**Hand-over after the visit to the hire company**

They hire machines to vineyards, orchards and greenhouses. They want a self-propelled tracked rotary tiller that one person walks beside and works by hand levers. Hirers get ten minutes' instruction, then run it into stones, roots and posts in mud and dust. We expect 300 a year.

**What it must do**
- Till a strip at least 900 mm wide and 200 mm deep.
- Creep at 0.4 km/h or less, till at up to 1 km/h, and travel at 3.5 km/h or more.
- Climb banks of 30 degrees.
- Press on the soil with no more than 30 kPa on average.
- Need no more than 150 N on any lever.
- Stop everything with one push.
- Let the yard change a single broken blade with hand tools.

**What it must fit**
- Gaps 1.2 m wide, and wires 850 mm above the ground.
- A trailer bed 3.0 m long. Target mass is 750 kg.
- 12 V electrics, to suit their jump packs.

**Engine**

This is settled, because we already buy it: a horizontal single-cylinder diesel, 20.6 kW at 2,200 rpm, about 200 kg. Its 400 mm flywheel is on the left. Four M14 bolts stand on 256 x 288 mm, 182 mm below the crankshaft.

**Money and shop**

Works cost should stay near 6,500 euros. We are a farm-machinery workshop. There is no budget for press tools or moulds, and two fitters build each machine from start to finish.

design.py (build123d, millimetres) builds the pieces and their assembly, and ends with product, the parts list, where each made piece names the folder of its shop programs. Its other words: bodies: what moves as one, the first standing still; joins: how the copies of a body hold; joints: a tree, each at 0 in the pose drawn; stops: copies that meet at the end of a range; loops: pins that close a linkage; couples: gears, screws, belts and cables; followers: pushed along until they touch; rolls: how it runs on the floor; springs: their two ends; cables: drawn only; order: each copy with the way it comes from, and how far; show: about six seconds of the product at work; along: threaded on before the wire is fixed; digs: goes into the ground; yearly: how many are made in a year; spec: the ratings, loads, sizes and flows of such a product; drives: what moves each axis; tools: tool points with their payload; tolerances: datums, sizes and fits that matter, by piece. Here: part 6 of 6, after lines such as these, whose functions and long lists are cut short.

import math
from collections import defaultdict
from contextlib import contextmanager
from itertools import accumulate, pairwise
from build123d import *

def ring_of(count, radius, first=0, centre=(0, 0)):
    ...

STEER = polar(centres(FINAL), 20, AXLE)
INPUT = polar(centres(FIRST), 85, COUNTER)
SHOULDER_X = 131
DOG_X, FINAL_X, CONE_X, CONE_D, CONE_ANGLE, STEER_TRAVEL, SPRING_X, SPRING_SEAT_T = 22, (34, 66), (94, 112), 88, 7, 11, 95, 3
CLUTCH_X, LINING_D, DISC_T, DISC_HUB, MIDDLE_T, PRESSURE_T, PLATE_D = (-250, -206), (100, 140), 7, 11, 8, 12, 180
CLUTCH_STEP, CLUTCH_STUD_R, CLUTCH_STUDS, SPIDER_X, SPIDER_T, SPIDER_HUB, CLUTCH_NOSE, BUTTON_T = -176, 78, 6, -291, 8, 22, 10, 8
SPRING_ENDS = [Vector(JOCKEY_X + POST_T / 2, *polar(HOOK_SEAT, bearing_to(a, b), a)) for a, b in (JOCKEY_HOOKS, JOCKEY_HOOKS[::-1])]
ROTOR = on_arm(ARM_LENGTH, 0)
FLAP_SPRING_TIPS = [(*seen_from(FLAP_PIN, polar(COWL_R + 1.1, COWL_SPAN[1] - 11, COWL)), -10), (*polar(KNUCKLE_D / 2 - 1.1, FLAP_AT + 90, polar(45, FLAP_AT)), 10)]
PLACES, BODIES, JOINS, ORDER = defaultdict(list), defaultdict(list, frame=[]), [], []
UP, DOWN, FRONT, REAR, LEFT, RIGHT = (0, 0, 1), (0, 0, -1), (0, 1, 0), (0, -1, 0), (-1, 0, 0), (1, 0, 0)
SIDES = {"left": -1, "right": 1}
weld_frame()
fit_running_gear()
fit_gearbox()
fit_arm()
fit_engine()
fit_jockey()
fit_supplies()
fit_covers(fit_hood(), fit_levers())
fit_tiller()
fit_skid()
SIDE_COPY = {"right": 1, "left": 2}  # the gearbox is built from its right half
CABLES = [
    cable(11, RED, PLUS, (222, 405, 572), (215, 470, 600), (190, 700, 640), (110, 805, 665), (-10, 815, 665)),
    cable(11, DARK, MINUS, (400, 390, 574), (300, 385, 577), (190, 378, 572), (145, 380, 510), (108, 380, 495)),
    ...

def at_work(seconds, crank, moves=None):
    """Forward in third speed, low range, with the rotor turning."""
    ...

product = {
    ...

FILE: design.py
    "springs": [
        *({"copy": f"Steering spring-{k}", "from": [f"{side} pinion", [SIDES[side] * SPRING_X, *STEER]], "to": ["steering shaft", [SIDES[side] * (SHOULDER_X - SPRING_SEAT_T), *STEER]]} for side, k in SIDE_COPY.items()),
        *({"copy": f"Clutch spring-{k + 1}", "from": ["release", [SPIDER_X, *p]], "to": ["clutch pulley", [CLUTCH_X[0], *p]]} for k, p in enumerate(ring_of(CLUTCH_STUDS, CLUTCH_STUD_R, 0, INPUT))),
        {"copy": "Jockey spring-1", "from": ["spring lever", list(SPRING_ENDS[0])], "to": ["jockey", list(SPRING_ENDS[1])]},
        *({"copy": f"Flap spring-{k + 1}", **{end: [body, list((place * Pos(*tip)).position)] for end, body, tip in zip(("from", "to"), ("lift", "flap"), FLAP_SPRING_TIPS)}} for k, place in enumerate(PLACES["Flap spring"])),
    ],
    "cables": CABLES,
    "drives": [{"joint": "crank", "by": ["Engine-1", "Flywheel-1"], "rated": 89, "peak": 110, "speed": 13200},
               {"joint": "lift", "by": ["Ram barrel-1", "Ram rod-1"], "rated": 1150, "peak": 1350, "speed": 27, "brake": True}],
    "tools": [{"on": "Rotor shaft-1", "at": [0, *ROTOR], "payload_kg": 20}],  # soil that clings to the rotor; an estimate
    "rolls": {"along": list(FRONT), "wheels": []},
    "digs": [*BODIES["rotor"], "Drive case wrap-1", "Tiller hood-1", "Flap-1"],
    "order": ORDER,
    # Each pair is bolted up, has its dowel holes reamed through both pieces, and stays a matched pair
    "tolerances": {"together": [["Left case half", "Right case half"], ["Lift crank", "Right trunnion"]]},
    "show": [at_work(1, 2400), at_work(2, 7200, {"lift": 50, "flap": -25, "lift lever": 15}), at_work(2.5, 14400, {"lift lever": 0}), at_work(1.5, 18000, {"lift": 0, "flap": 0})],
    # A track slips at about 0.9 of the machine's weight, so that at 750 kg no half shaft takes more than 640 N m, whatever the gear; at the estimated 820 kg it is 664.
    "spec": {"grams": 750000, "size": [2490, None, 750], "volts": 12, "loads": [{"joint": f"{side} axle", "newton_metres": 640} for side in SIDES]},
}
